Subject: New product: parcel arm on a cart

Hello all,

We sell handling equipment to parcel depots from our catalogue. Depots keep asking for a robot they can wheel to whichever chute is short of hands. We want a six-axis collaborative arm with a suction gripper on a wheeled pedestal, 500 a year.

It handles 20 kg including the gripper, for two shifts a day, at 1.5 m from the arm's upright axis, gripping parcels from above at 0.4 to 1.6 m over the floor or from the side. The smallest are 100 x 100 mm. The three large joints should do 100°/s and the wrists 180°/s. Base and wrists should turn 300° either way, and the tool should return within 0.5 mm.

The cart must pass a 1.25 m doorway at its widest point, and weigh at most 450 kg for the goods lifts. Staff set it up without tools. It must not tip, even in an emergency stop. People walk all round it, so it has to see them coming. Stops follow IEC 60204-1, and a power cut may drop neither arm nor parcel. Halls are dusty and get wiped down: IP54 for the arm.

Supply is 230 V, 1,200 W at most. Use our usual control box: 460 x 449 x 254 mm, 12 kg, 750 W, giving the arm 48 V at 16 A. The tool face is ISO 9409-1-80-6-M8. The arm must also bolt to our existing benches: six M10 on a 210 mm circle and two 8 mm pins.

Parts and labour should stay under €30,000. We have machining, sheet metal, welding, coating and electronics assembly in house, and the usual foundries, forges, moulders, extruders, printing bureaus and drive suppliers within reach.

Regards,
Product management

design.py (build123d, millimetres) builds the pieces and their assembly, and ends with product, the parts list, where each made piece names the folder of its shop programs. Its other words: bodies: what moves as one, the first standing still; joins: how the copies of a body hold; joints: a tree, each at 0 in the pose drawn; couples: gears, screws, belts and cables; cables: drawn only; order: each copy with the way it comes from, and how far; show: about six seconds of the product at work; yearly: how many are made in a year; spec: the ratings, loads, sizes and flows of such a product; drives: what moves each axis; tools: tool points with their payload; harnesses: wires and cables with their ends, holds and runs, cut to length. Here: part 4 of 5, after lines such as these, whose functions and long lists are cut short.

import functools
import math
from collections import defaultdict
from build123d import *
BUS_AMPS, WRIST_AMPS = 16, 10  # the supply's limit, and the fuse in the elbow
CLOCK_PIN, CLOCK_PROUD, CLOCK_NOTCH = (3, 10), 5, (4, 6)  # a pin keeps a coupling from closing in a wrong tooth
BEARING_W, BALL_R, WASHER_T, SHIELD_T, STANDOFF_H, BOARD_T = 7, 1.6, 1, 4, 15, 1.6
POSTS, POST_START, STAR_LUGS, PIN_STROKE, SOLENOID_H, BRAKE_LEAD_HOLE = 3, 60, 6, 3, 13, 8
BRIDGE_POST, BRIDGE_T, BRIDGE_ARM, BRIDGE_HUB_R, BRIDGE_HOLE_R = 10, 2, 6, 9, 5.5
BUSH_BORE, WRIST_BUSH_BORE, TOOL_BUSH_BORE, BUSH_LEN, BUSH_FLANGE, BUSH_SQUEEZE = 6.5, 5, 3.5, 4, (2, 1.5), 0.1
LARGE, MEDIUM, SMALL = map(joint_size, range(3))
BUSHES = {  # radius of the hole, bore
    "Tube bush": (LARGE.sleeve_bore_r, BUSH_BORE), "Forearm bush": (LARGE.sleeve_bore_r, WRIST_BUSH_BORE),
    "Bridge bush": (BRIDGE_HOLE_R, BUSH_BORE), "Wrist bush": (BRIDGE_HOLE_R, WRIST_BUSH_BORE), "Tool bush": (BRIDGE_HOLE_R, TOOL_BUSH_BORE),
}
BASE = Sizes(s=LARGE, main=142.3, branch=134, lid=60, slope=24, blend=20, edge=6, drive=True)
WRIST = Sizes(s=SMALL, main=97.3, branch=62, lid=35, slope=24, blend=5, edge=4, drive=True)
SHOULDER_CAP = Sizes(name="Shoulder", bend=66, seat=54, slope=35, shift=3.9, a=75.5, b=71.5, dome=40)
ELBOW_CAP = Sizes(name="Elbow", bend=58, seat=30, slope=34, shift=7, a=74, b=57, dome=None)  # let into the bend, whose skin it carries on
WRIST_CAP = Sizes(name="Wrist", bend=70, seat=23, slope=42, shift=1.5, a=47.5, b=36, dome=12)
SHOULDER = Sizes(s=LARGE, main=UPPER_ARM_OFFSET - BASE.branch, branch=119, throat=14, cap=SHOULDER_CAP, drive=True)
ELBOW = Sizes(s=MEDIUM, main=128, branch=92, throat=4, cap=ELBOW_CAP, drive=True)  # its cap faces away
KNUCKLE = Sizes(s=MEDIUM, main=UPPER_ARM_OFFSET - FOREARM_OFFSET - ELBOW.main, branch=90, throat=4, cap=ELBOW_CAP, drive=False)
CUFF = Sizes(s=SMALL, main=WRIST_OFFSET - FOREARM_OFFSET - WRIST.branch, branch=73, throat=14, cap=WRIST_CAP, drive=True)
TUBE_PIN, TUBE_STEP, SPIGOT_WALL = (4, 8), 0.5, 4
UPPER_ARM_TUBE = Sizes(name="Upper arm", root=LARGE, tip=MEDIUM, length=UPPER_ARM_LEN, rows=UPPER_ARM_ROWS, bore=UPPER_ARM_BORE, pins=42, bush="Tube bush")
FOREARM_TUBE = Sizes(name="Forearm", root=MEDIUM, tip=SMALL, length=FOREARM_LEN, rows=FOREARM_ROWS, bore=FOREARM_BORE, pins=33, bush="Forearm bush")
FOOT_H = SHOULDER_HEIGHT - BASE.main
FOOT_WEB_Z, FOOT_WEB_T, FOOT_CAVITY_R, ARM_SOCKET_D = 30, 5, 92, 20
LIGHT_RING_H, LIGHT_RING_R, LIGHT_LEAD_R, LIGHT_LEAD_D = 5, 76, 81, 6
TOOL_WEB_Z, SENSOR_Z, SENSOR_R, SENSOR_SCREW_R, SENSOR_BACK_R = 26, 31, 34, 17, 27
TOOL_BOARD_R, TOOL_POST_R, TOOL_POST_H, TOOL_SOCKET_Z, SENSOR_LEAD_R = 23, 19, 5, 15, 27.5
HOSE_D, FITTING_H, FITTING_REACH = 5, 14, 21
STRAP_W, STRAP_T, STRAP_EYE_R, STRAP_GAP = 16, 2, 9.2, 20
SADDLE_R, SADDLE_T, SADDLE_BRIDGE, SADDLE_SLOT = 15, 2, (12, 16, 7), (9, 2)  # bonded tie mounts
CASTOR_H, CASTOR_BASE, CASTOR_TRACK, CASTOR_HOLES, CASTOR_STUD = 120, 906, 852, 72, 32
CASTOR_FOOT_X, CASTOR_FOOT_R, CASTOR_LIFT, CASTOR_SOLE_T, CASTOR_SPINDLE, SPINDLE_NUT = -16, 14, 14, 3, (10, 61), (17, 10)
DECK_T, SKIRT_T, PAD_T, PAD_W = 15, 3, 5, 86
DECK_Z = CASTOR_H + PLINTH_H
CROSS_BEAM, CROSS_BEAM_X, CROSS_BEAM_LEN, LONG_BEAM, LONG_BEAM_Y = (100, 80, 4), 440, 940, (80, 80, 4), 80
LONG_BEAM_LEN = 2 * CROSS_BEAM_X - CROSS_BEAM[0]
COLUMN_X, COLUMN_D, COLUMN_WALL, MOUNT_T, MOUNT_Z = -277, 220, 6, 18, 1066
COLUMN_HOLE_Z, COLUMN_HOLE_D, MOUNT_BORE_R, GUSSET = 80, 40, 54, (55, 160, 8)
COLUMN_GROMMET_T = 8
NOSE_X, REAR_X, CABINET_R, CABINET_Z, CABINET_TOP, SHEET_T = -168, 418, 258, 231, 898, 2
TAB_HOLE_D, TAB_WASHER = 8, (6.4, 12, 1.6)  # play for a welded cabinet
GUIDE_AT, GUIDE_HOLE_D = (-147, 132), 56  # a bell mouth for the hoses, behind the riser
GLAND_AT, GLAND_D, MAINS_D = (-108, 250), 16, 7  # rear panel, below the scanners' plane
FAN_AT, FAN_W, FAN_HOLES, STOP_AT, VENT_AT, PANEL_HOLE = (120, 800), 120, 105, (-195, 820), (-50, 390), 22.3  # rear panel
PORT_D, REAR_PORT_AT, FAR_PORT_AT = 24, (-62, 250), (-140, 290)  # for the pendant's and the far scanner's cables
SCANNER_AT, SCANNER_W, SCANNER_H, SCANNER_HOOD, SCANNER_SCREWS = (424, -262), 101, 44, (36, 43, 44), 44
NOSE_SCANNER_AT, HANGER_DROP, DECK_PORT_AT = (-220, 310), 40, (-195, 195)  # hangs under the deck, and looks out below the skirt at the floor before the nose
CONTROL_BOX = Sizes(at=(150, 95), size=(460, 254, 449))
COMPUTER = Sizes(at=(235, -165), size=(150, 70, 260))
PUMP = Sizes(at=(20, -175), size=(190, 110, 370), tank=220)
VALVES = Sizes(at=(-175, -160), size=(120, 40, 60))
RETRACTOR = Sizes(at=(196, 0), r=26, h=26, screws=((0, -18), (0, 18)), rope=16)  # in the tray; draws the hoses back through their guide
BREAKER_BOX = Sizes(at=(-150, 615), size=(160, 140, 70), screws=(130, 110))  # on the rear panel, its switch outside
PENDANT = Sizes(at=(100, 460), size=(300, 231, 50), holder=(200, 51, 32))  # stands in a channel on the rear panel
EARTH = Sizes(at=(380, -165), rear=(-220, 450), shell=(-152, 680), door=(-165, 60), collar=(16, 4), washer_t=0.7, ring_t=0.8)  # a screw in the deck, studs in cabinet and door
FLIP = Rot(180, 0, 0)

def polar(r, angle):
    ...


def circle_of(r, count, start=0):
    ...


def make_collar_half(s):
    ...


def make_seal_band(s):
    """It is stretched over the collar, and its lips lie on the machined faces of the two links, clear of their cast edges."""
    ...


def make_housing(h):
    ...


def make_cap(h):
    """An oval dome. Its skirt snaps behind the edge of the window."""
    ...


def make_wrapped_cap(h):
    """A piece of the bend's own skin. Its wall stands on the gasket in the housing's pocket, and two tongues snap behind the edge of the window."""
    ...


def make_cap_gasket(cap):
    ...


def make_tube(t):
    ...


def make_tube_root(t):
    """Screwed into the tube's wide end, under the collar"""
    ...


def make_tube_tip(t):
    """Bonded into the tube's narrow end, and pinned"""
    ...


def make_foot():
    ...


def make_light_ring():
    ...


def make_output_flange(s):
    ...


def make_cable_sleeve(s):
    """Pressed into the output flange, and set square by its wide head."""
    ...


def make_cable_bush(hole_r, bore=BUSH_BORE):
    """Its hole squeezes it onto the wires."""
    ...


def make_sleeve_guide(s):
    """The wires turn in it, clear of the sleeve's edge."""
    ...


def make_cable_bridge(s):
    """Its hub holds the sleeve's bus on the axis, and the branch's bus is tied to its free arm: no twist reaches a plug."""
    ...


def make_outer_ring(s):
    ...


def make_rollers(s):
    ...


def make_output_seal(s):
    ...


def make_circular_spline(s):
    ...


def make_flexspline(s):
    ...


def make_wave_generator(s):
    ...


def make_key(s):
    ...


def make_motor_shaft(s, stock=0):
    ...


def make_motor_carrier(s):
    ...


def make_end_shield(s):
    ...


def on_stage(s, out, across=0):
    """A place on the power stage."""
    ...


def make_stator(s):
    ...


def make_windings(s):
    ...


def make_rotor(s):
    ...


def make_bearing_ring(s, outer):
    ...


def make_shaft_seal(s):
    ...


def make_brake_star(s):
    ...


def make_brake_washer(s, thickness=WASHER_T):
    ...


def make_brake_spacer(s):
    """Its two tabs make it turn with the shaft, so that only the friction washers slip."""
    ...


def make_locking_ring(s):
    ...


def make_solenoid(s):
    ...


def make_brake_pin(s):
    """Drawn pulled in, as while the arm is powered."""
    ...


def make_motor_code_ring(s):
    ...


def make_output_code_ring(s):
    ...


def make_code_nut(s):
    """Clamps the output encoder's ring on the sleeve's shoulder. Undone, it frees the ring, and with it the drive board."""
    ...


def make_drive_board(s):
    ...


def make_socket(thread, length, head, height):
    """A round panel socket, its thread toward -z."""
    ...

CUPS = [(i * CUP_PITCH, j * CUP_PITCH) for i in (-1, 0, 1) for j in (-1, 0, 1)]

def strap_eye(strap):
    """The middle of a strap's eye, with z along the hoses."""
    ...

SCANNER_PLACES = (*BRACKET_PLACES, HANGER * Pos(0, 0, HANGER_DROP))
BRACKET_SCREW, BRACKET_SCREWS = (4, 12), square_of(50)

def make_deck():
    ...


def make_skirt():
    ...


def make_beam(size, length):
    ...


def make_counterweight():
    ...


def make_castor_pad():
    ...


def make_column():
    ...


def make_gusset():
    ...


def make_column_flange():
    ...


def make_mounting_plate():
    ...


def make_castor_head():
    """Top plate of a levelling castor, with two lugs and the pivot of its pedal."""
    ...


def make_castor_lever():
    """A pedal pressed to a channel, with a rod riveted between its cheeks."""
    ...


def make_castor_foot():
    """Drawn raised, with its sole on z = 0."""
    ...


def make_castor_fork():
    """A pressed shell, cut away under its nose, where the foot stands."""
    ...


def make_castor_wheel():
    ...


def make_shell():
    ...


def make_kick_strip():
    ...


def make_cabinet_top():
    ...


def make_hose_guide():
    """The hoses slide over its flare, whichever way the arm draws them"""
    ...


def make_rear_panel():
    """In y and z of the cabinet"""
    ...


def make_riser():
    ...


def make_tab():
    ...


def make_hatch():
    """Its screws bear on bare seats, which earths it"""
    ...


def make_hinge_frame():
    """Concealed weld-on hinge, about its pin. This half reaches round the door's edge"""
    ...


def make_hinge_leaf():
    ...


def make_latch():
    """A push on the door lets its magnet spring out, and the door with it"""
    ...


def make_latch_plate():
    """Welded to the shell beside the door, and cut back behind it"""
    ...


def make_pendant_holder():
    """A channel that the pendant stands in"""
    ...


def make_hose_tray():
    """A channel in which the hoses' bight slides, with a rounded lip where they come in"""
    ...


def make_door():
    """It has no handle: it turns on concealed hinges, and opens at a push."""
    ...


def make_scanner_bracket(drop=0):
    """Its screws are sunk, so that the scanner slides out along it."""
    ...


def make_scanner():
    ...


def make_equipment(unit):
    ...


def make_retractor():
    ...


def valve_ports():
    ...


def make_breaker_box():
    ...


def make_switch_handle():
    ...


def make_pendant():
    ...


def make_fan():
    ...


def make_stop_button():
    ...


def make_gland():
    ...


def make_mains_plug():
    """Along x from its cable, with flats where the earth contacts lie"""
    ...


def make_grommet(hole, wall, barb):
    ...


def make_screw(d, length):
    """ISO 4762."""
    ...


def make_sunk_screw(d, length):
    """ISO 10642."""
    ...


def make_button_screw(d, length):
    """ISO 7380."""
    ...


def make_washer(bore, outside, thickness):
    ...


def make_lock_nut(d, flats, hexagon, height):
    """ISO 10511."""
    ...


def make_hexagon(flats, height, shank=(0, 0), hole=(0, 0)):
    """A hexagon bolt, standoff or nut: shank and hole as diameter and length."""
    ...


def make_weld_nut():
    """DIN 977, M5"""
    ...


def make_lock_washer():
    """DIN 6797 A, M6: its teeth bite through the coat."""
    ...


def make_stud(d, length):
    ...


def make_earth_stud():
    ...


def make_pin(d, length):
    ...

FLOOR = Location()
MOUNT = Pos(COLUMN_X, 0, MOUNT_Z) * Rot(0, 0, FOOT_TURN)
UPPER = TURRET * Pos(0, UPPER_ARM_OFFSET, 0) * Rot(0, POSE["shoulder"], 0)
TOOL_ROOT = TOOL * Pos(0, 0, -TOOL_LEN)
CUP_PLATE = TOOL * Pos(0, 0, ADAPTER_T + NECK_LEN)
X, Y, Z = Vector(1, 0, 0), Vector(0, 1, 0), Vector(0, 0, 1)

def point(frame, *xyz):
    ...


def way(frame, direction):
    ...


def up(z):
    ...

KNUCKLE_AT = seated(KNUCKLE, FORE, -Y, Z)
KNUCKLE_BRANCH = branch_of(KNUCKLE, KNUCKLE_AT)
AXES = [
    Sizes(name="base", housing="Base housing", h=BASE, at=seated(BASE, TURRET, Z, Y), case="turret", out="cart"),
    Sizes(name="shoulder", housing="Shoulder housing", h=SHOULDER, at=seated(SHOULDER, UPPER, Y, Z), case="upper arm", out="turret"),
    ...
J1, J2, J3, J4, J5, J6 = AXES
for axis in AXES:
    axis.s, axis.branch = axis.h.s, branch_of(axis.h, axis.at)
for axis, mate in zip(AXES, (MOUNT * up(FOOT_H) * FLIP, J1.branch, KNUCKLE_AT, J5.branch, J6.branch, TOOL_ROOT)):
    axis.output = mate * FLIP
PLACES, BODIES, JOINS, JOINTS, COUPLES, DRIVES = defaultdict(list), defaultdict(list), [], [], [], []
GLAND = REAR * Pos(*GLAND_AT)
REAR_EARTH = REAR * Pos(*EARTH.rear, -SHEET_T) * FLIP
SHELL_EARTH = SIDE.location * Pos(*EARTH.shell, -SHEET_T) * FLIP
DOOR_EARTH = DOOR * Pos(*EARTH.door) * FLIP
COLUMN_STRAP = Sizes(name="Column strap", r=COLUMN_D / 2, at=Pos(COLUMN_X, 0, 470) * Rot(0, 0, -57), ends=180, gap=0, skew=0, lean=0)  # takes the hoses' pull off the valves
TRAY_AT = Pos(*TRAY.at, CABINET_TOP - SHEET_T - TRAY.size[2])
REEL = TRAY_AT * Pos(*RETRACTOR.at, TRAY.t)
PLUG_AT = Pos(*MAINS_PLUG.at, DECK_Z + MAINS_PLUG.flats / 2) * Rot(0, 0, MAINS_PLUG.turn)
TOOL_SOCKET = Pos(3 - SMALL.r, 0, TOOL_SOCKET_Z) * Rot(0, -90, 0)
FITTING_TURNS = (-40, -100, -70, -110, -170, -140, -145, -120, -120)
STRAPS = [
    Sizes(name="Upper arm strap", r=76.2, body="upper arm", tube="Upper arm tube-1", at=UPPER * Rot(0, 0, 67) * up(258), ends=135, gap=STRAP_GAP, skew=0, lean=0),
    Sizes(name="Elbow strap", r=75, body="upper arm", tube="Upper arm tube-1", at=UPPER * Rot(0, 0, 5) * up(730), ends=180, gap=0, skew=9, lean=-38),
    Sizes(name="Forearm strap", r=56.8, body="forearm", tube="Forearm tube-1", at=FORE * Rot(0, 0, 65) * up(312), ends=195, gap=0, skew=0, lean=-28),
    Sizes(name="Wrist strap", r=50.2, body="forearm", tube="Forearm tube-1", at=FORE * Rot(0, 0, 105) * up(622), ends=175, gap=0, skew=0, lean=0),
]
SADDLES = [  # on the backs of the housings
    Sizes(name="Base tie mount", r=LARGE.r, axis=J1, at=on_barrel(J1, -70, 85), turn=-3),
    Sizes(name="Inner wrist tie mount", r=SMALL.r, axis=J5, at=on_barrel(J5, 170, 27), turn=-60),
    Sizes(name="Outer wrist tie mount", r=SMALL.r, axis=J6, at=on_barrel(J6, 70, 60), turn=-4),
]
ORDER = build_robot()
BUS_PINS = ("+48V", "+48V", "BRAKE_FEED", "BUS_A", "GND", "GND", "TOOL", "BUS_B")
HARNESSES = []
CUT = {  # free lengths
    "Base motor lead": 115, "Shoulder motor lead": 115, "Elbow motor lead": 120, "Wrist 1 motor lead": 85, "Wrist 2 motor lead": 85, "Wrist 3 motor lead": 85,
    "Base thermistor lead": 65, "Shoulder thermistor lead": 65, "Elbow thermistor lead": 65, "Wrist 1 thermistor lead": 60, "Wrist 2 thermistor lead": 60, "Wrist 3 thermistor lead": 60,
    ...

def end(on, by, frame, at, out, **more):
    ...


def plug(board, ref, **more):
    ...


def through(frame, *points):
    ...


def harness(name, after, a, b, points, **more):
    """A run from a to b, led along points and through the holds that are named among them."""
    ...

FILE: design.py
def hold(by, frame, z, **more):
    return {"by": by, "at": point(frame, 0, 0, z), "along": way(frame, Z), **more}


def wires(nets, sizes, amps, first=None, second=None):
    pins = range(1, len(nets) + 1)
    return [[net, f"a.{a}", f"b.{b}", size, load] for net, a, b, size, load in zip(nets, first or pins, second or pins, sizes, amps)]


def data_pair(fine, second=(4, 8)):
    """Thin-wall cores with no jacket, which would stiffen them against twist: AWG28, and AWG30 where the plugs take it."""
    area, d = (0.05, 1.2) if fine else (0.08, 1.4)
    cores = [[net, str(a), str(b), colour, 0.1] for net, a, b, colour in zip(("BUS_A", "BUS_B"), (4, 8), second, ("white", "blue"))]
    return [{"kind": f"1x2x{area} twisted pair robot cable", "d": d, "from": "a", "to": "b", "cores": cores}]


def bus(amps, plus="+48V", fine=False):
    """Two wires a pole share the current. Behind the elbow's fuse they are thin enough for the wrists' twist and plugs."""
    pins, gauge = (1, 2, 5, 6, 3), 18 if amps > WRIST_AMPS else 22
    sizes = [f"AWG{gauge} silicone {colour}" for colour in ("red", "red", "black", "black")] + ["AWG24 silicone orange"]
    return {"wires": wires([plus, plus, *(BUS_PINS[pin - 1] for pin in pins[2:])], sizes, [amps / 2] * 4 + [0.4], pins, pins), "cables": data_pair(fine)}


def down_sleeve(axis):
    """From the sleeve's plug through the bush in the bridge, and on along the axis, where it takes the joint's twist."""
    s, (r, angle) = axis.s, axis.s.sleeve_plug
    return [point(axis.at, *polar(r / 2, angle), s.board_z + (30 if s is SMALL else 44)), "bridge", *through(axis.at, (0, 0, s.stack_z), (0, 0, -3))]


def at_bridge(axis, **more):
    return hold(axis.bush, axis.at, axis.s.bridge_z + BRIDGE_T - 1, **more)


def at_tie(axis, **more):
    s, arm = axis.s, axis.at * Rot(0, 0, axis.s.tie_angle)
    return {"tie": axis.bridge, "at": point(arm, s.post_r - 5, 0, s.bridge_z + BRIDGE_T + (WRIST_BUSH_BORE if s is SMALL else BUSH_BORE) / 2), "along": way(arm, X), **more}


def tube_holds(t, frame, **more):
    return {which: hold(bush, frame, z, **more) for which, bush, z in zip(("root", "tip"), t.bushes, (1, t.length - 1))}


def bus_plug(axis, ref, **more):
    return plug(axis.board, ref, keyed="a white housing for the sleeve, a black one for the branch", **more)


def in_branch(axis, tie="tie"):
    """A loop in the branch, long enough to plug it with the coupling apart; then the tie, and the way to the plug."""
    s, h, (x, y) = axis.s, axis.h, polar(*axis.s.branch_plug)
    if s is SMALL:
        loop = (h.branch - 13, -1, h.main - 8), (48, -10, h.main - 23), (50, -25, h.main - 14), (51, -24, h.main + 5), (47, -7, h.main + 7)
        if axis is not J4:  # as wide as the branch allows, since it flexes with the joint before it
            loop = [(x, y, h.main + z) for x, y, z in ((47, -3, -6), (41, -4, -22), (44, 12, -33), (47, 29, -18), (54, 24, 4), (54, 9, 10), (42, 1, 5))]
        over = (14, -3, s.board_z + 20), (x - 7, y, s.board_z + 31)
    else:
        loop = (h.branch - 17, -4, h.main - 12), (h.branch - 20, -28, h.main - 24), (h.branch - 20, -30, h.main + 4), (s.carrier_r + 14, -6, s.bridge_z + 6)
        over = (x - 18, 0, s.board_z + 24), (x - 11, y + 3, s.board_z + 42)
    return [*through(axis.at, *loop), tie, *through(axis.at, *over)]


for axis in AXES:
    s, small, title = axis.s, axis.s is SMALL, axis.name.capitalize()
    top, notch = s.stack_z + s.stack + s.winding - 0.5, s.carrier_r - 6
    gauge, pitch, count = {LARGE: (12, 3.1, 2), MEDIUM: (14, 3.1, 2), SMALL: (18, 2, 1)}[s]  # and wires a phase
    exits = {str(3 * row + k + 1): point(axis.at, (k - 1) * pitch - 2, notch + ((count - 1) / 2 - row) * pitch, top) for row in range(count) for k in range(3)}
    x, y = on_stage(s, s.motor_plug_r)
    over = [(-2, notch, s.board_z + 5), (0.45 * x, 0.4 * (notch + y), s.board_z + (26 if small else 48))]
    phases = wires("UVW" * count, [f"AWG{gauge} PTFE {colour}" for colour in ("yellow", "green", "blue")] * count, [s.motor[2] / count] * 3 * count)
    harness(f"{title} motor lead", axis.closed, end(axis.windings, "lead", axis.at, (-2, notch, top), Z, pins=exits), plug(axis.board, "J3"), through(axis.at, *over), wires=phases)
    aside, (x, y) = s.lead_slot / 2 - 2, polar(*s.heat_plug)
    over = [(aside, notch, s.board_z + 3), ((aside + x) / 2, (notch + y) / 2, s.board_z + 16)]
    sensor = end(axis.windings, "lead", axis.at, (aside, notch, top), Z, row=way(axis.at, Y), pitch=1)
    harness(f"{title} thermistor lead", axis.closed, sensor, plug(axis.board, "J5"), through(axis.at, *over), wires=wires(("WINDING", "GND"), ["AWG28 PTFE white"] * 2, (0.01, 0.01)))
    coil = end(axis.solenoid, "lead", axis.at, (0, -s.pin_at, s.shield_z + SHIELD_T + SOLENOID_H), Z, row=way(axis.at, Y), pitch=1.5)
    x, y = polar(*s.brake_plug)
    over = (x / 2, (y - s.pin_at) / 2, s.board_z + 18)
    harness(f"{title} brake lead", axis.closed, coil, plug(axis.board, "J4"), through(axis.at, over), wires=wires(("BRAKE_FEED", "BRAKE"), ("AWG26 PTFE red", "AWG26 PTFE black"), (0.07, 0.07)))

SOCKET_BACK = end("Arm socket-1", "solder", MOUNT, (0, 0, FOOT_WEB_Z + 8), Z, pins={str(k + 1): point(MOUNT, *p, FOOT_WEB_Z + 8) for k, p in enumerate(circle_of(5, 9, 157.5))})
FOOT_PLUG = {"by": "Mini-Fit 2x4", "at": point(MOUNT, 0, -36, 64), "row": way(MOUNT, Z), "body": "cart", "after": "@base joint"}  # mated over the foot before the base joint is set down
# It is the lamp's leads that are threaded first and soldered afterward; the plug passes no hole
foot_lead = harness("Foot lead", "Arm socket-1", SOCKET_BACK, {**FOOT_PLUG, "out": way(MOUNT, -X), "mates": "Base bus.b", "fitted_in_place": True},
                    through(MOUNT, (-8, 12, 62), (-32, 26, 64), (-50, -4, 64), (-38, -32, 64)), **bus(BUS_AMPS))
foot_lead["ends"]["lamp"] = end("Light ring-1", "lead", MOUNT, (0, LIGHT_LEAD_R, FOOT_H - LARGE.gap - LIGHT_RING_H), -Z, pitch=1.3)
foot_lead["runs"].append(["a", CUT["Lamp lead"], *through(MOUNT, (0, 22, 62), (0, LIGHT_LEAD_R / 2, 42), (0, LIGHT_LEAD_R / 2, 26), (0, 60, 14), (0, LIGHT_LEAD_R, 27), (0, LIGHT_LEAD_R, 50)), "lamp"])
foot_lead["wires"] += [["LAMP", "a.7", "lamp.1", "AWG24 PTFE orange", 0.1], ["LAMP_0V", "a.9", "lamp.2", "AWG24 PTFE grey", 0.1]]
SLEEVE_ENDS = {axis: bus_plug(axis, "J1", fitted_in_place=True) for axis in AXES}
harness("Base bus", J1.closed, SLEEVE_ENDS[J1], {**FOOT_PLUG, "out": way(MOUNT, X), "mates": "Foot lead.b"},
        down_sleeve(J1) + through(MOUNT, (8, 12, 72), (32, 26, 66), (50, -4, 64), (38, -32, 64)), holds={"bridge": at_bridge(J1)}, **bus(BUS_AMPS))
harness("Shoulder bus", "@base joint", {**SLEEVE_ENDS[J2], "after": "@shoulder joint"}, bus_plug(J1, "J2"), down_sleeve(J2) + in_branch(J1),  # threaded as the shoulder is offered up, and finished under its cap
        holds={"bridge": at_bridge(J2, after="@shoulder joint"), "tie": at_tie(J1)}, **bus(BUS_AMPS))
upper_arm_bus = harness("Upper arm bus", UPPER_ARM_TUBE.bushes[1], bus_plug(J2, "J2", after="@upper arm link"), bus_plug(J3, "J2", after="@elbow joint"), [*in_branch(J2, "first")[::-1], "root", "tip", *in_branch(J3)],
                        holds={"first": at_tie(J2, after="@upper arm link"), **tube_holds(UPPER_ARM_TUBE, J2.branch * FLIP), "tie": at_tie(J3, after="@elbow joint")}, **bus(BUS_AMPS))
forearm_bus = harness("Forearm bus", J3.closed, SLEEVE_ENDS[J3], bus_plug(J4, "J2", after="@wrist 1 joint"), [*down_sleeve(J3), *through(KNUCKLE_AT, (-5, 0, 60), (25, 0, 100)), "root", "tip", *in_branch(J4)],
                      holds={"bridge": at_bridge(J3), **tube_holds(FOREARM_TUBE, KNUCKLE_BRANCH * FLIP, after="@forearm link"), "tie": at_tie(J4, after="@wrist 1 joint")}, **bus(WRIST_AMPS, "+48V_WRISTS>+48V"))
for link in (upper_arm_bus, forearm_bus):  # braided where they lie in the tubes
    run = link["runs"][0]
    root, tip = run.index("root"), run.index("tip")
    link["runs"] = [run[: root + 1], {"via": run[root : tip + 1], "cover": "braid"}, run[tip:]]
for axis, beyond in ((J4, J5), (J5, J6)):
    harness(f"{axis.name.capitalize()} bus", axis.closed, SLEEVE_ENDS[axis], bus_plug(beyond, "J2"), down_sleeve(axis) + in_branch(beyond),
            holds={"bridge": at_bridge(axis), "tie": at_tie(beyond)}, **bus(WRIST_AMPS, fine=True))
TOOL_LOOP = [(5, 3, 10), (16, 15, 9), *[(*polar(28, a), 4) for a in (90, 135, 180, 225, 260)], (6, -20, 2)]  # a flat turn along the tool body's wall shares the twist
harness("Tool bus", J6.closed, SLEEVE_ENDS[J6], plug("Tool board-1", "J1"), down_sleeve(J6) + through(TOOL_ROOT, *TOOL_LOOP),
        holds={"bridge": at_bridge(J6)}, wires=wires(("TOOL>+48V", "GND"), ("AWG24 silicone red", "AWG24 silicone black"), (1, 1), (7, 5), (1, 4)), cables=data_pair(False, (2, 3)))
harness("Sensor lead", "Tool socket-1", end("Force sensor-1", "lead", TOOL_ROOT, (SENSOR_LEAD_R, 0, SENSOR_Z), -Z, row=way(TOOL_ROOT, Y), pitch=1), plug("Tool board-1", "J2"),
        through(TOOL_ROOT, (SENSOR_LEAD_R, 0, 14), (21, 0, 5)), wires=wires(("+24V", "GND", "SENSOR_TX", "SENSOR_RX"), [f"AWG28 PTFE {c}" for c in ("red", "black", "white", "blue")], [0.1] * 4))
harness("Tool socket lead", "Tool socket-1", end("Tool socket-1", "lead", TOOL_ROOT * TOOL_SOCKET, (0, 0, -13), -Z, row=way(TOOL_ROOT, Y), pitch=0.85), plug("Tool board-1", "J3", fitted_in_place=True), [],
        wires=wires(("AI2", "AI3", "DI1", "DI0", "+24V", "DO1", "DO0", "GND"), [f"AWG28 PTFE {c}" for c in ("white", "brown", "green", "yellow", "grey", "pink", "blue", "red")], [0.6] * 8))


def cord(name, kind, d, amps, a, b, *points, after="@cabinet"):
    """A ready-made cable between two units"""
    a, b = (end(on if on[-1].isdigit() else f"{on}-1", by, FLOOR, at, out) for on, by, at, out in (a, b))
    return harness(name, after, a, b, through(FLOOR, *points), cables=[{"kind": kind, "d": d, "from": "a", "to": "b", "amps": amps}])


def on_box(by, x, z):
    return "Control box", by, (x, CONTROL_BOX.at[1] - CONTROL_BOX.size[1] / 2, z), -Y


def outlet(y, z):
    return "Breaker box", "C13", (REAR_X - SHEET_T - BREAKER_BOX.size[2], y, z), -X


def terminal(by, x, y):
    return end("Breaker box-1", by, FLOOR, (x, y, BREAKER_BOX.at[1] - BREAKER_BOX.size[1] / 2), -Z)


def on_scanner(k):
    place = SCANNER_PLACES[k]
    return f"Laser scanner-{k + 1}", "M12", point(place, -SCANNER_W / 2, 0, 25), Vector(way(place, -X))


def on_deck(*points):
    return [[x, y, DECK_Z + 4] for x, y in points]


def earth(name, a, b, *points):
    harness(name, "@cabinet", a, b, through(FLOOR, *points), wires=[["PE", "a.1", "b.1", "1.5 mm2 flex green-yellow"]])


def earth_ring(k, stud, out):
    return end(f"Earth lock washer-{k}", "ring M6", stud, (0, 0, EARTH.washer_t + (EARTH.collar[1] if k > 1 else 0)), out, row=way(stud, Z))


BOX_END, BOX_TOP, COMPUTER_TOP = CONTROL_BOX.at[0] - CONTROL_BOX.size[0] / 2, DECK_Z + CONTROL_BOX.size[2], DECK_Z + COMPUTER.size[2]
MAINS, EQUIPPED, SCANNERS_ON = "3x1.0 mains cable with earth, black", f"{COLUMN_STRAP.name}-1", f"Laser scanner-{len(SCANNER_PLACES)}"
cord("Arm cable", "4x2.5 + 3x2x0.25 screened twisted pair robot cable, black", 12, 16, ("Control box", "M23", (BOX_END, 0, DECK_Z + COLUMN_HOLE_Z), -X), ("Arm socket", "M23", (COLUMN_X, 0, MOUNT_Z + FOOT_WEB_Z - 18), -Z),
     (-200, 0, DECK_Z + COLUMN_HOLE_Z), (-320, 0, 400), (-335, 0, 600), (-240, 0, 820), after="Dowel pin-1")
cord("Control box cord", MAINS, MAINS_D, 3.3, outlet(-135, 615), on_box("C13", 235, 615), (255, -120, 615))
cord("Computer cord", MAINS, MAINS_D, 0.7, outlet(-165, 580), ("Computer", "C13", (240, -165, COMPUTER_TOP), Z), (258, -165, 565))
cord("Pump cord", MAINS, MAINS_D, 1.1, outlet(-175, 655), ("Vacuum pump", "lead", (PUMP.at[0] + PUMP.size[0] / 2 - 2, PUMP.at[1], 530), X), (235, -175, 635), (175, -175, 550))
cord("Pump hose", "PU hose, blue", 8, 0, ("Vacuum pump", "fitting", (PUMP.at[0] - PUMP.size[0] / 2, -174, 380), -X), ("Valve terminal", "fitting", (-150, -174, DECK_Z + VALVES.size[2]), Z), (-135, -174, 358), after=EQUIPPED)
cord("Network cable", "Cat6", 5.5, 0.1, on_box("RJ45", 200, 560), ("Computer", "RJ45", (200, -142, COMPUTER_TOP), Z), (200, -120, 550), after=EQUIPPED)
cord("Valve cable", "5x0.34 cable, grey", 5, 0.5, on_box("M12", -50, 470), ("Valve terminal", "M12", (-125, -140, 255), Y), (-85, -110, 450), (-120, -55, 340), (-125, -60, 275), after=EQUIPPED)
cord("Scanner cable", "8x0.25 cable, yellow", 5, 0.2, on_box("M12", 345, 290), on_scanner(0), (338, -140, 265), after=SCANNERS_ON)
cord("Far scanner cable", "8x0.25 cable, yellow", 5, 0.2, ("Control box", "M12", (BOX_END, 150, FAR_PORT_AT[1]), -X), on_scanner(1),
     (-155, 185, FAR_PORT_AT[1]), (FAR_PORT_AT[0], CABINET_R, FAR_PORT_AT[1]), (-115, 305, 285), (-50, 300, 260), after=SCANNERS_ON)

cord("Nose scanner cable", "8x0.25 cable, yellow", 5, 0.2, ("Control box", "M12", (BOX_END, 200, 345), -X), on_scanner(2),
     (-180, 198, 325), (*DECK_PORT_AT, DECK_Z + 25), (*DECK_PORT_AT, DECK_Z - 30), (-150, 200, 150), (-90, 235, 145), (-80, 290, 140), after=SCANNERS_ON)
cord("Stop cable", "4x0.34 cable, yellow", 5, 0.1, ("Control box", "M12", (360, -15, BOX_TOP), Z), ("Stop button", "M12", (REAR_X - 47, *STOP_AT), -X), (340, -60, 755), (295, -170, 775))
cord("Fan cable", "2x0.25 cable, black", 3.5, 0.15, ("Control box", "M8", (365, 200, BOX_TOP), Z), ("Fan", "lead", (REAR_X - 15, FAN_AT[0] + FAN_W / 2, FAN_AT[1] - 30), Y), (385, 210, 755))
cord("Pendant cable", "12x0.25 cable, black", 6, 0.5, ("Teach pendant", "lead", (REAR_X + 27, 225, PENDANT.at[1]), -Z), on_box("M12", 300, REAR_PORT_AT[1]),  # its coil lets the pendant be taken out of the arm's reach
     (445, 250, 320), (430, 340, 240), *[(x + 320, y + 400, DECK_Z + 4 + k) for k, (x, y) in enumerate(3 * circle_of(80, 6, 0))], (415, 325, 252), (455, 270, 240), *on_deck((440, 170), (445, 40)),
     (465, -25, 232), (REAR_X, *REAR_PORT_AT), (375, -85, REAR_PORT_AT[1]), (335, -112, REAR_PORT_AT[1]))
earth("Deck earth", terminal("ferrule", 385, -175), earth_ring(1, Pos(*EARTH.at, DECK_Z), Y), (385, -170, 400), (382, -150, 290), (380, -130, 240))
earth("Cabinet earth", terminal("ferrule", 400, -210), earth_ring(2, REAR_EARTH, -Y))
earth("Door earth", earth_ring(3, SHELL_EARTH, Y), earth_ring(4, DOOR_EARTH, Y), (-150, -238, 600), (-105, -232, 570))
harness("Mains lead", "Mains plug-1", terminal("screw", 365, GLAND_AT[0]), end("Mains plug-1", "screw", PLUG_AT, (0, 0, 0), -X),
        [[366, GLAND_AT[0], 295], "gland", [475, GLAND_AT[0] + 15, 240], *on_deck((484, -20), (475, 230), (400, 285), (0, 280), (-200, 315), (-320, 290), (-395, 228), (-385, 172), (-325, 218), (-240, 270), (-100, 320)), [60, 320, DECK_Z + 7]],
        holds={"gland": hold("Mains gland-1", GLAND, 8)},
        cables=[{"kind": MAINS, "d": MAINS_D, "from": "a", "to": "b", "cores": [["L", "1", "1", "brown", 5.2], ["N", "2", "2", "blue", 5.2], ["PE", "3", "3", "green-yellow", 0]]}])


CUP_HOSES = (  # free length and way from the tie beside the gripper to each cup
    (110, [(-25, -112, -12)]), (178, [(-30, -115, -12), (-20, -80, -10), (-46, -52, -12)]), (219, [(-26, -109, -17), (-18, -62, -30), (-42, -15, -18)]),
    (102, [(-27, -120, -10)]), (203, [(-30, -109, -8), (-31, -63, -6), (-50, -25, -9)]), (229, [(-36, -108, -20), (-27, -69, -37), (-46, -28, -40), (-46, 12, -23)]),
    (138, [(-15, -105, -10)]), (172, [(-26, -104, -10), (16, -66, -11)]), (233, [(-33, -112, -9), (6, -88, -6), (32, -51, -6), (42, -5, -11)]),
)
BIGHT_Z = STRAP_EYE_R + 2
SPREAD = CUP_PLATE * Pos(-70, -140, -23) * Rot(0, 0, 30) * Rot(0, -10, 0)  # a tie that hangs free, where the bundle fans out


def vacuum_hoses():
    """One hose from each valve to its cup, along the outside of the arm. The bundle is held once on each link at least, so that every axis has
    a loop of its own for its whole travel. The base draws on a bight in the cabinet's tray, which a spring reel pulls back."""
    valves = Pos(*VALVES.at, DECK_Z + VALVES.size[2])
    holds = {f"s{k}": {"by": f"{strap.name}-1", "at": point(strap.at * strap_eye(strap), 0, 0, 0), "along": way(strap.at * strap_eye(strap), Z)} for k, strap in enumerate((COLUMN_STRAP, *STRAPS))}
    holds |= {f"t{k}": {"tie": f"{saddle.name}-1", "at": point(saddle.at, 0, 0, SADDLE_BRIDGE[2] + STRAP_EYE_R), "along": way(saddle.at * Rot(0, 0, saddle.turn), Y)} for k, saddle in enumerate(SADDLES)}
    holds["spread"] = {"at": point(SPREAD, 0, 0, 0), "along": way(SPREAD, X)}
    reserve = through(FLOOR, (-208, -103, 640), (-180, -108, 775)) + through(TRAY_AT * up(BIGHT_Z), (-210, -160, 15), (-30, -175, 0), (75, -130, 0), (120, -20, 0), (75, 90, 0), (-30, 135, 0), (-200, 115, 0))
    guide = through(Pos(*GUIDE_AT, CABINET_TOP), (8, 0, -35), (0, 0, 0), (0, 0, 40))
    shoulder = through(FLOOR, (-115, 85, 1335), (-15, 145, 1270), (-5, 230, 1165), (-90, 330, 1130), (-180, 375, 1220), (-205, 370, 1355))  # it starts behind the base
    upper_arm = through(UPPER, (*polar(87, 50), 410), (*polar(87, 10), 550), (*polar(87, -8), 660))
    elbow = through(FLOOR, (295, 430, 1850), (420, 405, 1905), (445, 285, 1975), (365, 200, 2035), (230, 160, 2070), (90, 150, 2070))  # its slack lies behind the elbow
    wrist_1 = through(FLOOR, (-445, 60, 2060), (-515, 30, 2000), (-595, 35, 1950), (-665, 90, 1945), (-675, 160, 2010), (-625, 200, 2080))  # behind the gripper
    wrist_2 = through(FLOOR, (-465, 240, 2145), (-410, 235, 2075), (-420, 200, 1985), (-490, 160, 1940), (-575, 140, 1965), (-630, 145, 2040))  # it ends behind the gripper
    wrist_3 = through(FLOOR, (-560, 250, 2170), (-470, 285, 2115), (-400, 255, 2030), (-365, 175, 1965), (-385, 65, 1945), (-455, -20, 1970))
    ways = [("s0", reserve + guide, "t0"), ("t0", shoulder, "s1"), ("s1", upper_arm, "s2"), ("s2", elbow, "s3"), ("s3", [], "s4"), ("s4", wrist_1, "t1"), ("t1", wrist_2, "t2"), ("t2", wrist_3, "spread")]
    runs = [{"via": [start, length, *points, stop], "cover": "blue ties"} for (start, points, stop), length in zip(ways, CUT["Vacuum hoses"])]
    ends, hoses = {}, []
    for k, (port, cup, turn, (length, points)) in enumerate(zip(valve_ports(), CUPS, FITTING_TURNS, CUP_HOSES)):
        ends[f"valve{k}"] = end("Valve terminal-1", "fitting", valves, (*port, 0), Z)
        ends[f"cup{k}"] = end(f"Elbow fitting-{k + 1}", "fitting", CUP_PLATE * Pos(*cup) * Rot(0, 0, turn), (FITTING_REACH, 0, -FITTING_H), X)
        runs += [[f"valve{k}", 210 + 3 * k, "s0"], ["spread", length, *through(CUP_PLATE, *points), f"cup{k}"]]
        hoses.append({"kind": "PU hose, blue", "d": HOSE_D, "from": f"valve{k}", "to": f"cup{k}"})
    ends["cup4"]["after"] = "Elbow fitting-5"  # the middle hose is pushed in before the neck covers its fitting
    return {"name": "Vacuum hoses", "after": "Wrist strap-1", "ends": ends, "holds": holds, "runs": runs, "cables": hoses}


HARNESSES.append(vacuum_hoses())


def retractor_rope():
    """From the reel up to its sling, which is drawn tight round the hoses"""
    bight = REEL * Pos(-RETRACTOR.r - RETRACTOR.rope, 0, BIGHT_Z) * Rot(90, 0, 0)
    rope = [["cart", point(bight, RETRACTOR.rope, 0, 0), [-1, 0, 0]]]
    sling = [["cart", point(bight, *polar(STRAP_EYE_R + 1, a), 0), way(bight * Rot(0, 0, a), Y)] for a in (90, 180, 270, 360)]
    return {"d": 1.5, "finish": "black plastic", "through": rope + sling}


def copies(name, shape):
    return [place * shape for place in PLACES[name]]


if __name__ == "__main__":
    assembly = Compound(children=[
        *copies("Deck", make_deck()),  # Deck
        *copies("Skirt", make_skirt()),  # Skirt
        *copies("Cross beam", make_beam(CROSS_BEAM, CROSS_BEAM_LEN)),  # Cross beam
        *copies("Long beam", make_beam(LONG_BEAM, LONG_BEAM_LEN)),  # Long beam
        *copies("Counterweight", make_counterweight()),  # Counterweight
        *copies("Skirt screw", make_button_screw(6, 8)),  # Skirt screw
        *copies("Castor pad", make_castor_pad()),  # Castor pad
        *copies("Column", make_column()),  # Column
        *copies("Gusset", make_gusset()),  # Gusset
        *copies("Column flange", make_column_flange()),  # Column flange
        *copies("Mounting plate", make_mounting_plate()),  # Mounting plate
        *copies("Castor head", make_castor_head()),  # Castor head
        *copies("Castor fork", make_castor_fork()),  # Castor fork
        *copies("Castor lever", make_castor_lever()),  # Castor lever
        *copies("Castor foot", make_castor_foot()),  # Castor foot
        *copies("Castor sole", make_pin(2 * CASTOR_FOOT_R, CASTOR_SOLE_T)),  # Castor sole
        *copies("Castor wheel", make_castor_wheel()),  # Castor wheel
        *copies("Castor stud", make_stud(8, CASTOR_STUD)),  # Castor stud
        *copies("Castor nut", make_lock_nut(8, 13, 6.8, 9.2)),  # Castor nut
        *copies("Cabinet shell", make_shell()),  # Cabinet shell
        *copies("Cabinet top", make_cabinet_top()),  # Cabinet top
        *copies("Rear panel", make_rear_panel()),  # Rear panel
        *copies("Riser", make_riser()),  # Riser
        *copies("Kick strip", make_kick_strip()),  # Kick strip
        *copies("Fixing tab", make_tab()),  # Fixing tab
        *copies("Hatch", make_hatch()),  # Hatch
        *copies("Weld nut", make_weld_nut()),  # Weld nut
        *copies("Door", make_door()),  # Door
        *copies("Hinge frame", make_hinge_frame()),  # Hinge frame
        *copies("Hinge leaf", make_hinge_leaf()),  # Hinge leaf
        *copies("Latch plate", make_latch_plate()),  # Latch plate
        *copies("Door latch", make_latch()),  # Door latch
        *copies("Pendant holder", make_pendant_holder()),  # Pendant holder
        *copies("Teach pendant", make_pendant()),  # Teach pendant
        *copies("Cable port", make_grommet(PORT_D, SHEET_T, 0.5)),  # Cable port
        *copies("Hose guide", make_hose_guide()),  # Hose guide
        *copies("Hose retractor", make_retractor()),  # Hose retractor
        *copies("Hose tray", make_hose_tray()),  # Hose tray
        *copies("Washer", make_washer(*TAB_WASHER)),  # Washer
        *copies("Fan nut", make_lock_nut(4, 7, 3.2, 5)),  # Fan nut
        *copies("Earth stud", make_earth_stud()),  # Earth stud
        *copies("Earth nut", make_hexagon(10, 5.2, hole=(6, 5.2))),  # Earth nut
        *copies("Earth lock washer", make_lock_washer()),  # Earth lock washer
        *copies("Column grommet", make_grommet(COLUMN_HOLE_D, COLUMN_GROMMET_T, 1)),  # Column grommet
        *copies("Fan", make_fan()),  # Fan
        *copies("Stop button", make_stop_button()),  # Stop button
        *copies("Stop button nut", make_hexagon(27, 6, hole=(22, 6))),  # Stop button nut
        *copies("Mains gland", make_gland()),  # Mains gland
        *copies("Gland nut", make_hexagon(22, 5, hole=(GLAND_D, 5))),  # Gland nut
        *copies("Mains plug", make_mains_plug()),  # Mains plug
        *copies("Control box", make_equipment(CONTROL_BOX)),  # Control box
        *copies("Computer", make_equipment(COMPUTER)),  # Computer
        *copies("Vacuum pump", make_equipment(PUMP)),  # Vacuum pump
        *copies("Valve terminal", make_equipment(VALVES)),  # Valve terminal
        *copies("Breaker box", make_breaker_box()),  # Breaker box
        *copies("Main switch handle", make_switch_handle()),  # Main switch handle
        *copies("Scanner bracket", make_scanner_bracket()),  # Scanner bracket
        *copies("Scanner hanger", make_scanner_bracket(HANGER_DROP)),  # Scanner hanger
        *copies("Bracket screw", make_sunk_screw(*BRACKET_SCREW)),  # Bracket screw
        *copies("Scanner screw", make_screw(5, 12)),  # Scanner screw
        *copies("Deck grommet", make_grommet(PORT_D, DECK_T, 1)),  # Deck grommet
        *copies("Laser scanner", make_scanner()),  # Laser scanner
        *copies("Foot", make_foot()),  # Foot
        *copies("Light ring", make_light_ring()),  # Light ring
        *copies("Arm socket", make_socket(ARM_SOCKET_D, 8, 26, 18)),  # Arm socket
        *copies("Base housing", make_housing(BASE)),  # Base housing
        *copies("Shoulder housing", make_housing(SHOULDER)),  # Shoulder housing
        *copies("Upper arm tube", make_tube(UPPER_ARM_TUBE)),  # Upper arm tube
        *copies("Upper arm root", make_tube_root(UPPER_ARM_TUBE)),  # Upper arm root
        *copies("Upper arm tip", make_tube_tip(UPPER_ARM_TUBE)),  # Upper arm tip
        *copies("Elbow housing", make_housing(ELBOW)),  # Elbow housing
        *copies("Knuckle", make_housing(KNUCKLE)),  # Knuckle
        *copies("Forearm tube", make_tube(FOREARM_TUBE)),  # Forearm tube
        *copies("Forearm root", make_tube_root(FOREARM_TUBE)),  # Forearm root
        *copies("Forearm tip", make_tube_tip(FOREARM_TUBE)),  # Forearm tip
        *copies("Clocking pin", make_pin(*CLOCK_PIN)),  # Clocking pin
        *copies("Grooved pin", make_pin(*TUBE_PIN)),  # Grooved pin
        *copies("Cuff housing", make_housing(CUFF)),  # Cuff housing
        *copies("Wrist housing", make_housing(WRIST)),  # Wrist housing
        *copies("Shoulder cap", make_cap(SHOULDER)),  # Shoulder cap
        *copies("Shoulder cap gasket", make_cap_gasket(SHOULDER_CAP)),  # Shoulder cap gasket
        *copies("Elbow cap", make_wrapped_cap(ELBOW)),  # Elbow cap
        *copies("Elbow cap gasket", make_cap_gasket(ELBOW_CAP)),  # Elbow cap gasket
        *copies("Wrist cap", make_cap(CUFF)),  # Wrist cap
        *copies("Wrist cap gasket", make_cap_gasket(WRIST_CAP)),  # Wrist cap gasket
        *copies("Large collar half", make_collar_half(LARGE)),  # Large collar half
        *copies("Large seal band", make_seal_band(LARGE)),  # Large seal band
        *copies("Large output flange", make_output_flange(LARGE)),  # Large output flange
        *copies("Large cable sleeve", make_cable_sleeve(LARGE)),  # Large cable sleeve
        *copies("Large output bearing ring", make_outer_ring(LARGE)),  # Large output bearing ring
        *copies("Large output bearing rollers", make_rollers(LARGE)),  # Large output bearing rollers
        *copies("Large output seal", make_output_seal(LARGE)),  # Large output seal
        *copies("Large circular spline", make_circular_spline(LARGE)),  # Large circular spline
        *copies("Large flexspline", make_flexspline(LARGE)),  # Large flexspline
        *copies("Large wave generator", make_wave_generator(LARGE)),  # Large wave generator
        *copies("Large key", make_key(LARGE)),  # Large key
        *copies("Large motor shaft", make_motor_shaft(LARGE)),  # Large motor shaft
        *copies("Large motor carrier", make_motor_carrier(LARGE)),  # Large motor carrier
        *copies("Large motor stator", make_stator(LARGE)),  # Large motor stator
        *copies("Large motor windings", make_windings(LARGE)),  # Large motor windings
        *copies("Large motor rotor", make_rotor(LARGE)),  # Large motor rotor
        *copies("Large end shield", make_end_shield(LARGE)),  # Large end shield
        *copies("Large drive board", make_drive_board(LARGE)),  # Large drive board
        *copies("Large cable bridge", make_cable_bridge(LARGE)),  # Large cable bridge
        *copies("Medium collar half", make_collar_half(MEDIUM)),  # Medium collar half
        *copies("Medium seal band", make_seal_band(MEDIUM)),  # Medium seal band
        *copies("Medium output flange", make_output_flange(MEDIUM)),  # Medium output flange
        *copies("Medium cable sleeve", make_cable_sleeve(MEDIUM)),  # Medium cable sleeve
        *copies("Medium output bearing ring", make_outer_ring(MEDIUM)),  # Medium output bearing ring
        *copies("Medium output bearing rollers", make_rollers(MEDIUM)),  # Medium output bearing rollers
        *copies("Medium output seal", make_output_seal(MEDIUM)),  # Medium output seal
        *copies("Medium circular spline", make_circular_spline(MEDIUM)),  # Medium circular spline
        *copies("Medium flexspline", make_flexspline(MEDIUM)),  # Medium flexspline
        *copies("Medium wave generator", make_wave_generator(MEDIUM)),  # Medium wave generator
        *copies("Medium key", make_key(MEDIUM)),  # Medium key
        *copies("Medium motor shaft", make_motor_shaft(MEDIUM)),  # Medium motor shaft
        *copies("Medium motor carrier", make_motor_carrier(MEDIUM)),  # Medium motor carrier
        *copies("Medium motor stator", make_stator(MEDIUM)),  # Medium motor stator
        *copies("Medium motor windings", make_windings(MEDIUM)),  # Medium motor windings
        *copies("Medium motor rotor", make_rotor(MEDIUM)),  # Medium motor rotor
        *copies("Medium end shield", make_end_shield(MEDIUM)),  # Medium end shield
        *copies("Medium drive board", make_drive_board(MEDIUM)),  # Medium drive board
        *copies("Medium cable bridge", make_cable_bridge(MEDIUM)),  # Medium cable bridge
        *copies("Small collar half", make_collar_half(SMALL)),  # Small collar half
        *copies("Small seal band", make_seal_band(SMALL)),  # Small seal band
        *copies("Small output flange", make_output_flange(SMALL)),  # Small output flange
        *copies("Small cable sleeve", make_cable_sleeve(SMALL)),  # Small cable sleeve
        *copies("Small output bearing ring", make_outer_ring(SMALL)),  # Small output bearing ring
        *copies("Small output bearing rollers", make_rollers(SMALL)),  # Small output bearing rollers
        *copies("Small output seal", make_output_seal(SMALL)),  # Small output seal
        *copies("Small circular spline", make_circular_spline(SMALL)),  # Small circular spline
        *copies("Small flexspline", make_flexspline(SMALL)),  # Small flexspline
        *copies("Small wave generator", make_wave_generator(SMALL)),  # Small wave generator
        *copies("Small key", make_key(SMALL)),  # Small key
        *copies("Small motor shaft", make_motor_shaft(SMALL)),  # Small motor shaft
        *copies("Small motor carrier", make_motor_carrier(SMALL)),  # Small motor carrier
        *copies("Small motor stator", make_stator(SMALL)),  # Small motor stator
        *copies("Small motor windings", make_windings(SMALL)),  # Small motor windings
        *copies("Small motor rotor", make_rotor(SMALL)),  # Small motor rotor
        *copies("Small end shield", make_end_shield(SMALL)),  # Small end shield
        *copies("Small drive board", make_drive_board(SMALL)),  # Small drive board
        *copies("Small cable bridge", make_cable_bridge(SMALL)),  # Small cable bridge
        *copies("Arm bearing inner ring", make_bearing_ring(LARGE, False)),  # Arm bearing inner ring
        *copies("Arm bearing outer ring", make_bearing_ring(LARGE, True)),  # Arm bearing outer ring
        *copies("Arm shaft seal", make_shaft_seal(LARGE)),  # Arm shaft seal
        *copies("Arm brake star", make_brake_star(LARGE)),  # Arm brake star
        *copies("Arm brake spacer", make_brake_spacer(LARGE)),  # Arm brake spacer
        *copies("Arm friction washer", make_brake_washer(LARGE)),  # Arm friction washer
        *copies("Arm locking ring", make_locking_ring(LARGE)),  # Arm locking ring
        *copies("Arm brake solenoid", make_solenoid(LARGE)),  # Arm brake solenoid
        *copies("Arm brake pin", make_brake_pin(LARGE)),  # Arm brake pin
        *copies("Arm motor encoder ring", make_motor_code_ring(LARGE)),  # Arm motor encoder ring
        *copies("Arm output encoder ring", make_output_code_ring(LARGE)),  # Arm output encoder ring
        *copies("Arm encoder nut", make_code_nut(LARGE)),  # Arm encoder nut
        *copies("Wrist bearing inner ring", make_bearing_ring(SMALL, False)),  # Wrist bearing inner ring
        *copies("Wrist bearing outer ring", make_bearing_ring(SMALL, True)),  # Wrist bearing outer ring
        *copies("Wrist shaft seal", make_shaft_seal(SMALL)),  # Wrist shaft seal
        *copies("Wrist brake star", make_brake_star(SMALL)),  # Wrist brake star
        *copies("Wrist brake spacer", make_brake_spacer(SMALL)),  # Wrist brake spacer
        *copies("Wrist friction washer", make_brake_washer(SMALL)),  # Wrist friction washer
        *copies("Wrist locking ring", make_locking_ring(SMALL)),  # Wrist locking ring
        *copies("Wrist brake solenoid", make_solenoid(SMALL)),  # Wrist brake solenoid
        *copies("Wrist brake pin", make_brake_pin(SMALL)),  # Wrist brake pin
        *copies("Wrist motor encoder ring", make_motor_code_ring(SMALL)),  # Wrist motor encoder ring
        *copies("Wrist output encoder ring", make_output_code_ring(SMALL)),  # Wrist output encoder ring
        *copies("Wrist encoder nut", make_code_nut(SMALL)),  # Wrist encoder nut
        *copies("Large brake spring", make_brake_washer(LARGE, LARGE.spring_h)),  # Large brake spring
        *copies("Medium brake spring", make_brake_washer(MEDIUM, MEDIUM.spring_h)),  # Medium brake spring
        *copies("Small brake spring", make_brake_washer(SMALL, SMALL.spring_h)),  # Small brake spring
        *copies("Countersunk screw", make_sunk_screw(5, 16)),  # Countersunk screw
        *copies("Board standoff", make_hexagon(5.5, STANDOFF_H, (3, 10), (3, 7))),  # Board standoff
        *copies("Bridge standoff", make_hexagon(5.5, BRIDGE_POST, (3, 6), (3, 5))),  # Bridge standoff
        *copies("Tube bush", make_cable_bush(*BUSHES["Tube bush"])),  # Tube bush
        *copies("Forearm bush", make_cable_bush(*BUSHES["Forearm bush"])),  # Forearm bush
        *copies("Bridge bush", make_cable_bush(*BUSHES["Bridge bush"])),  # Bridge bush
        *copies("Wrist bush", make_cable_bush(*BUSHES["Wrist bush"])),  # Wrist bush
        *copies("Tool bush", make_cable_bush(*BUSHES["Tool bush"])),  # Tool bush

        *copies("Arm sleeve guide", make_sleeve_guide(LARGE)),  # Arm sleeve guide
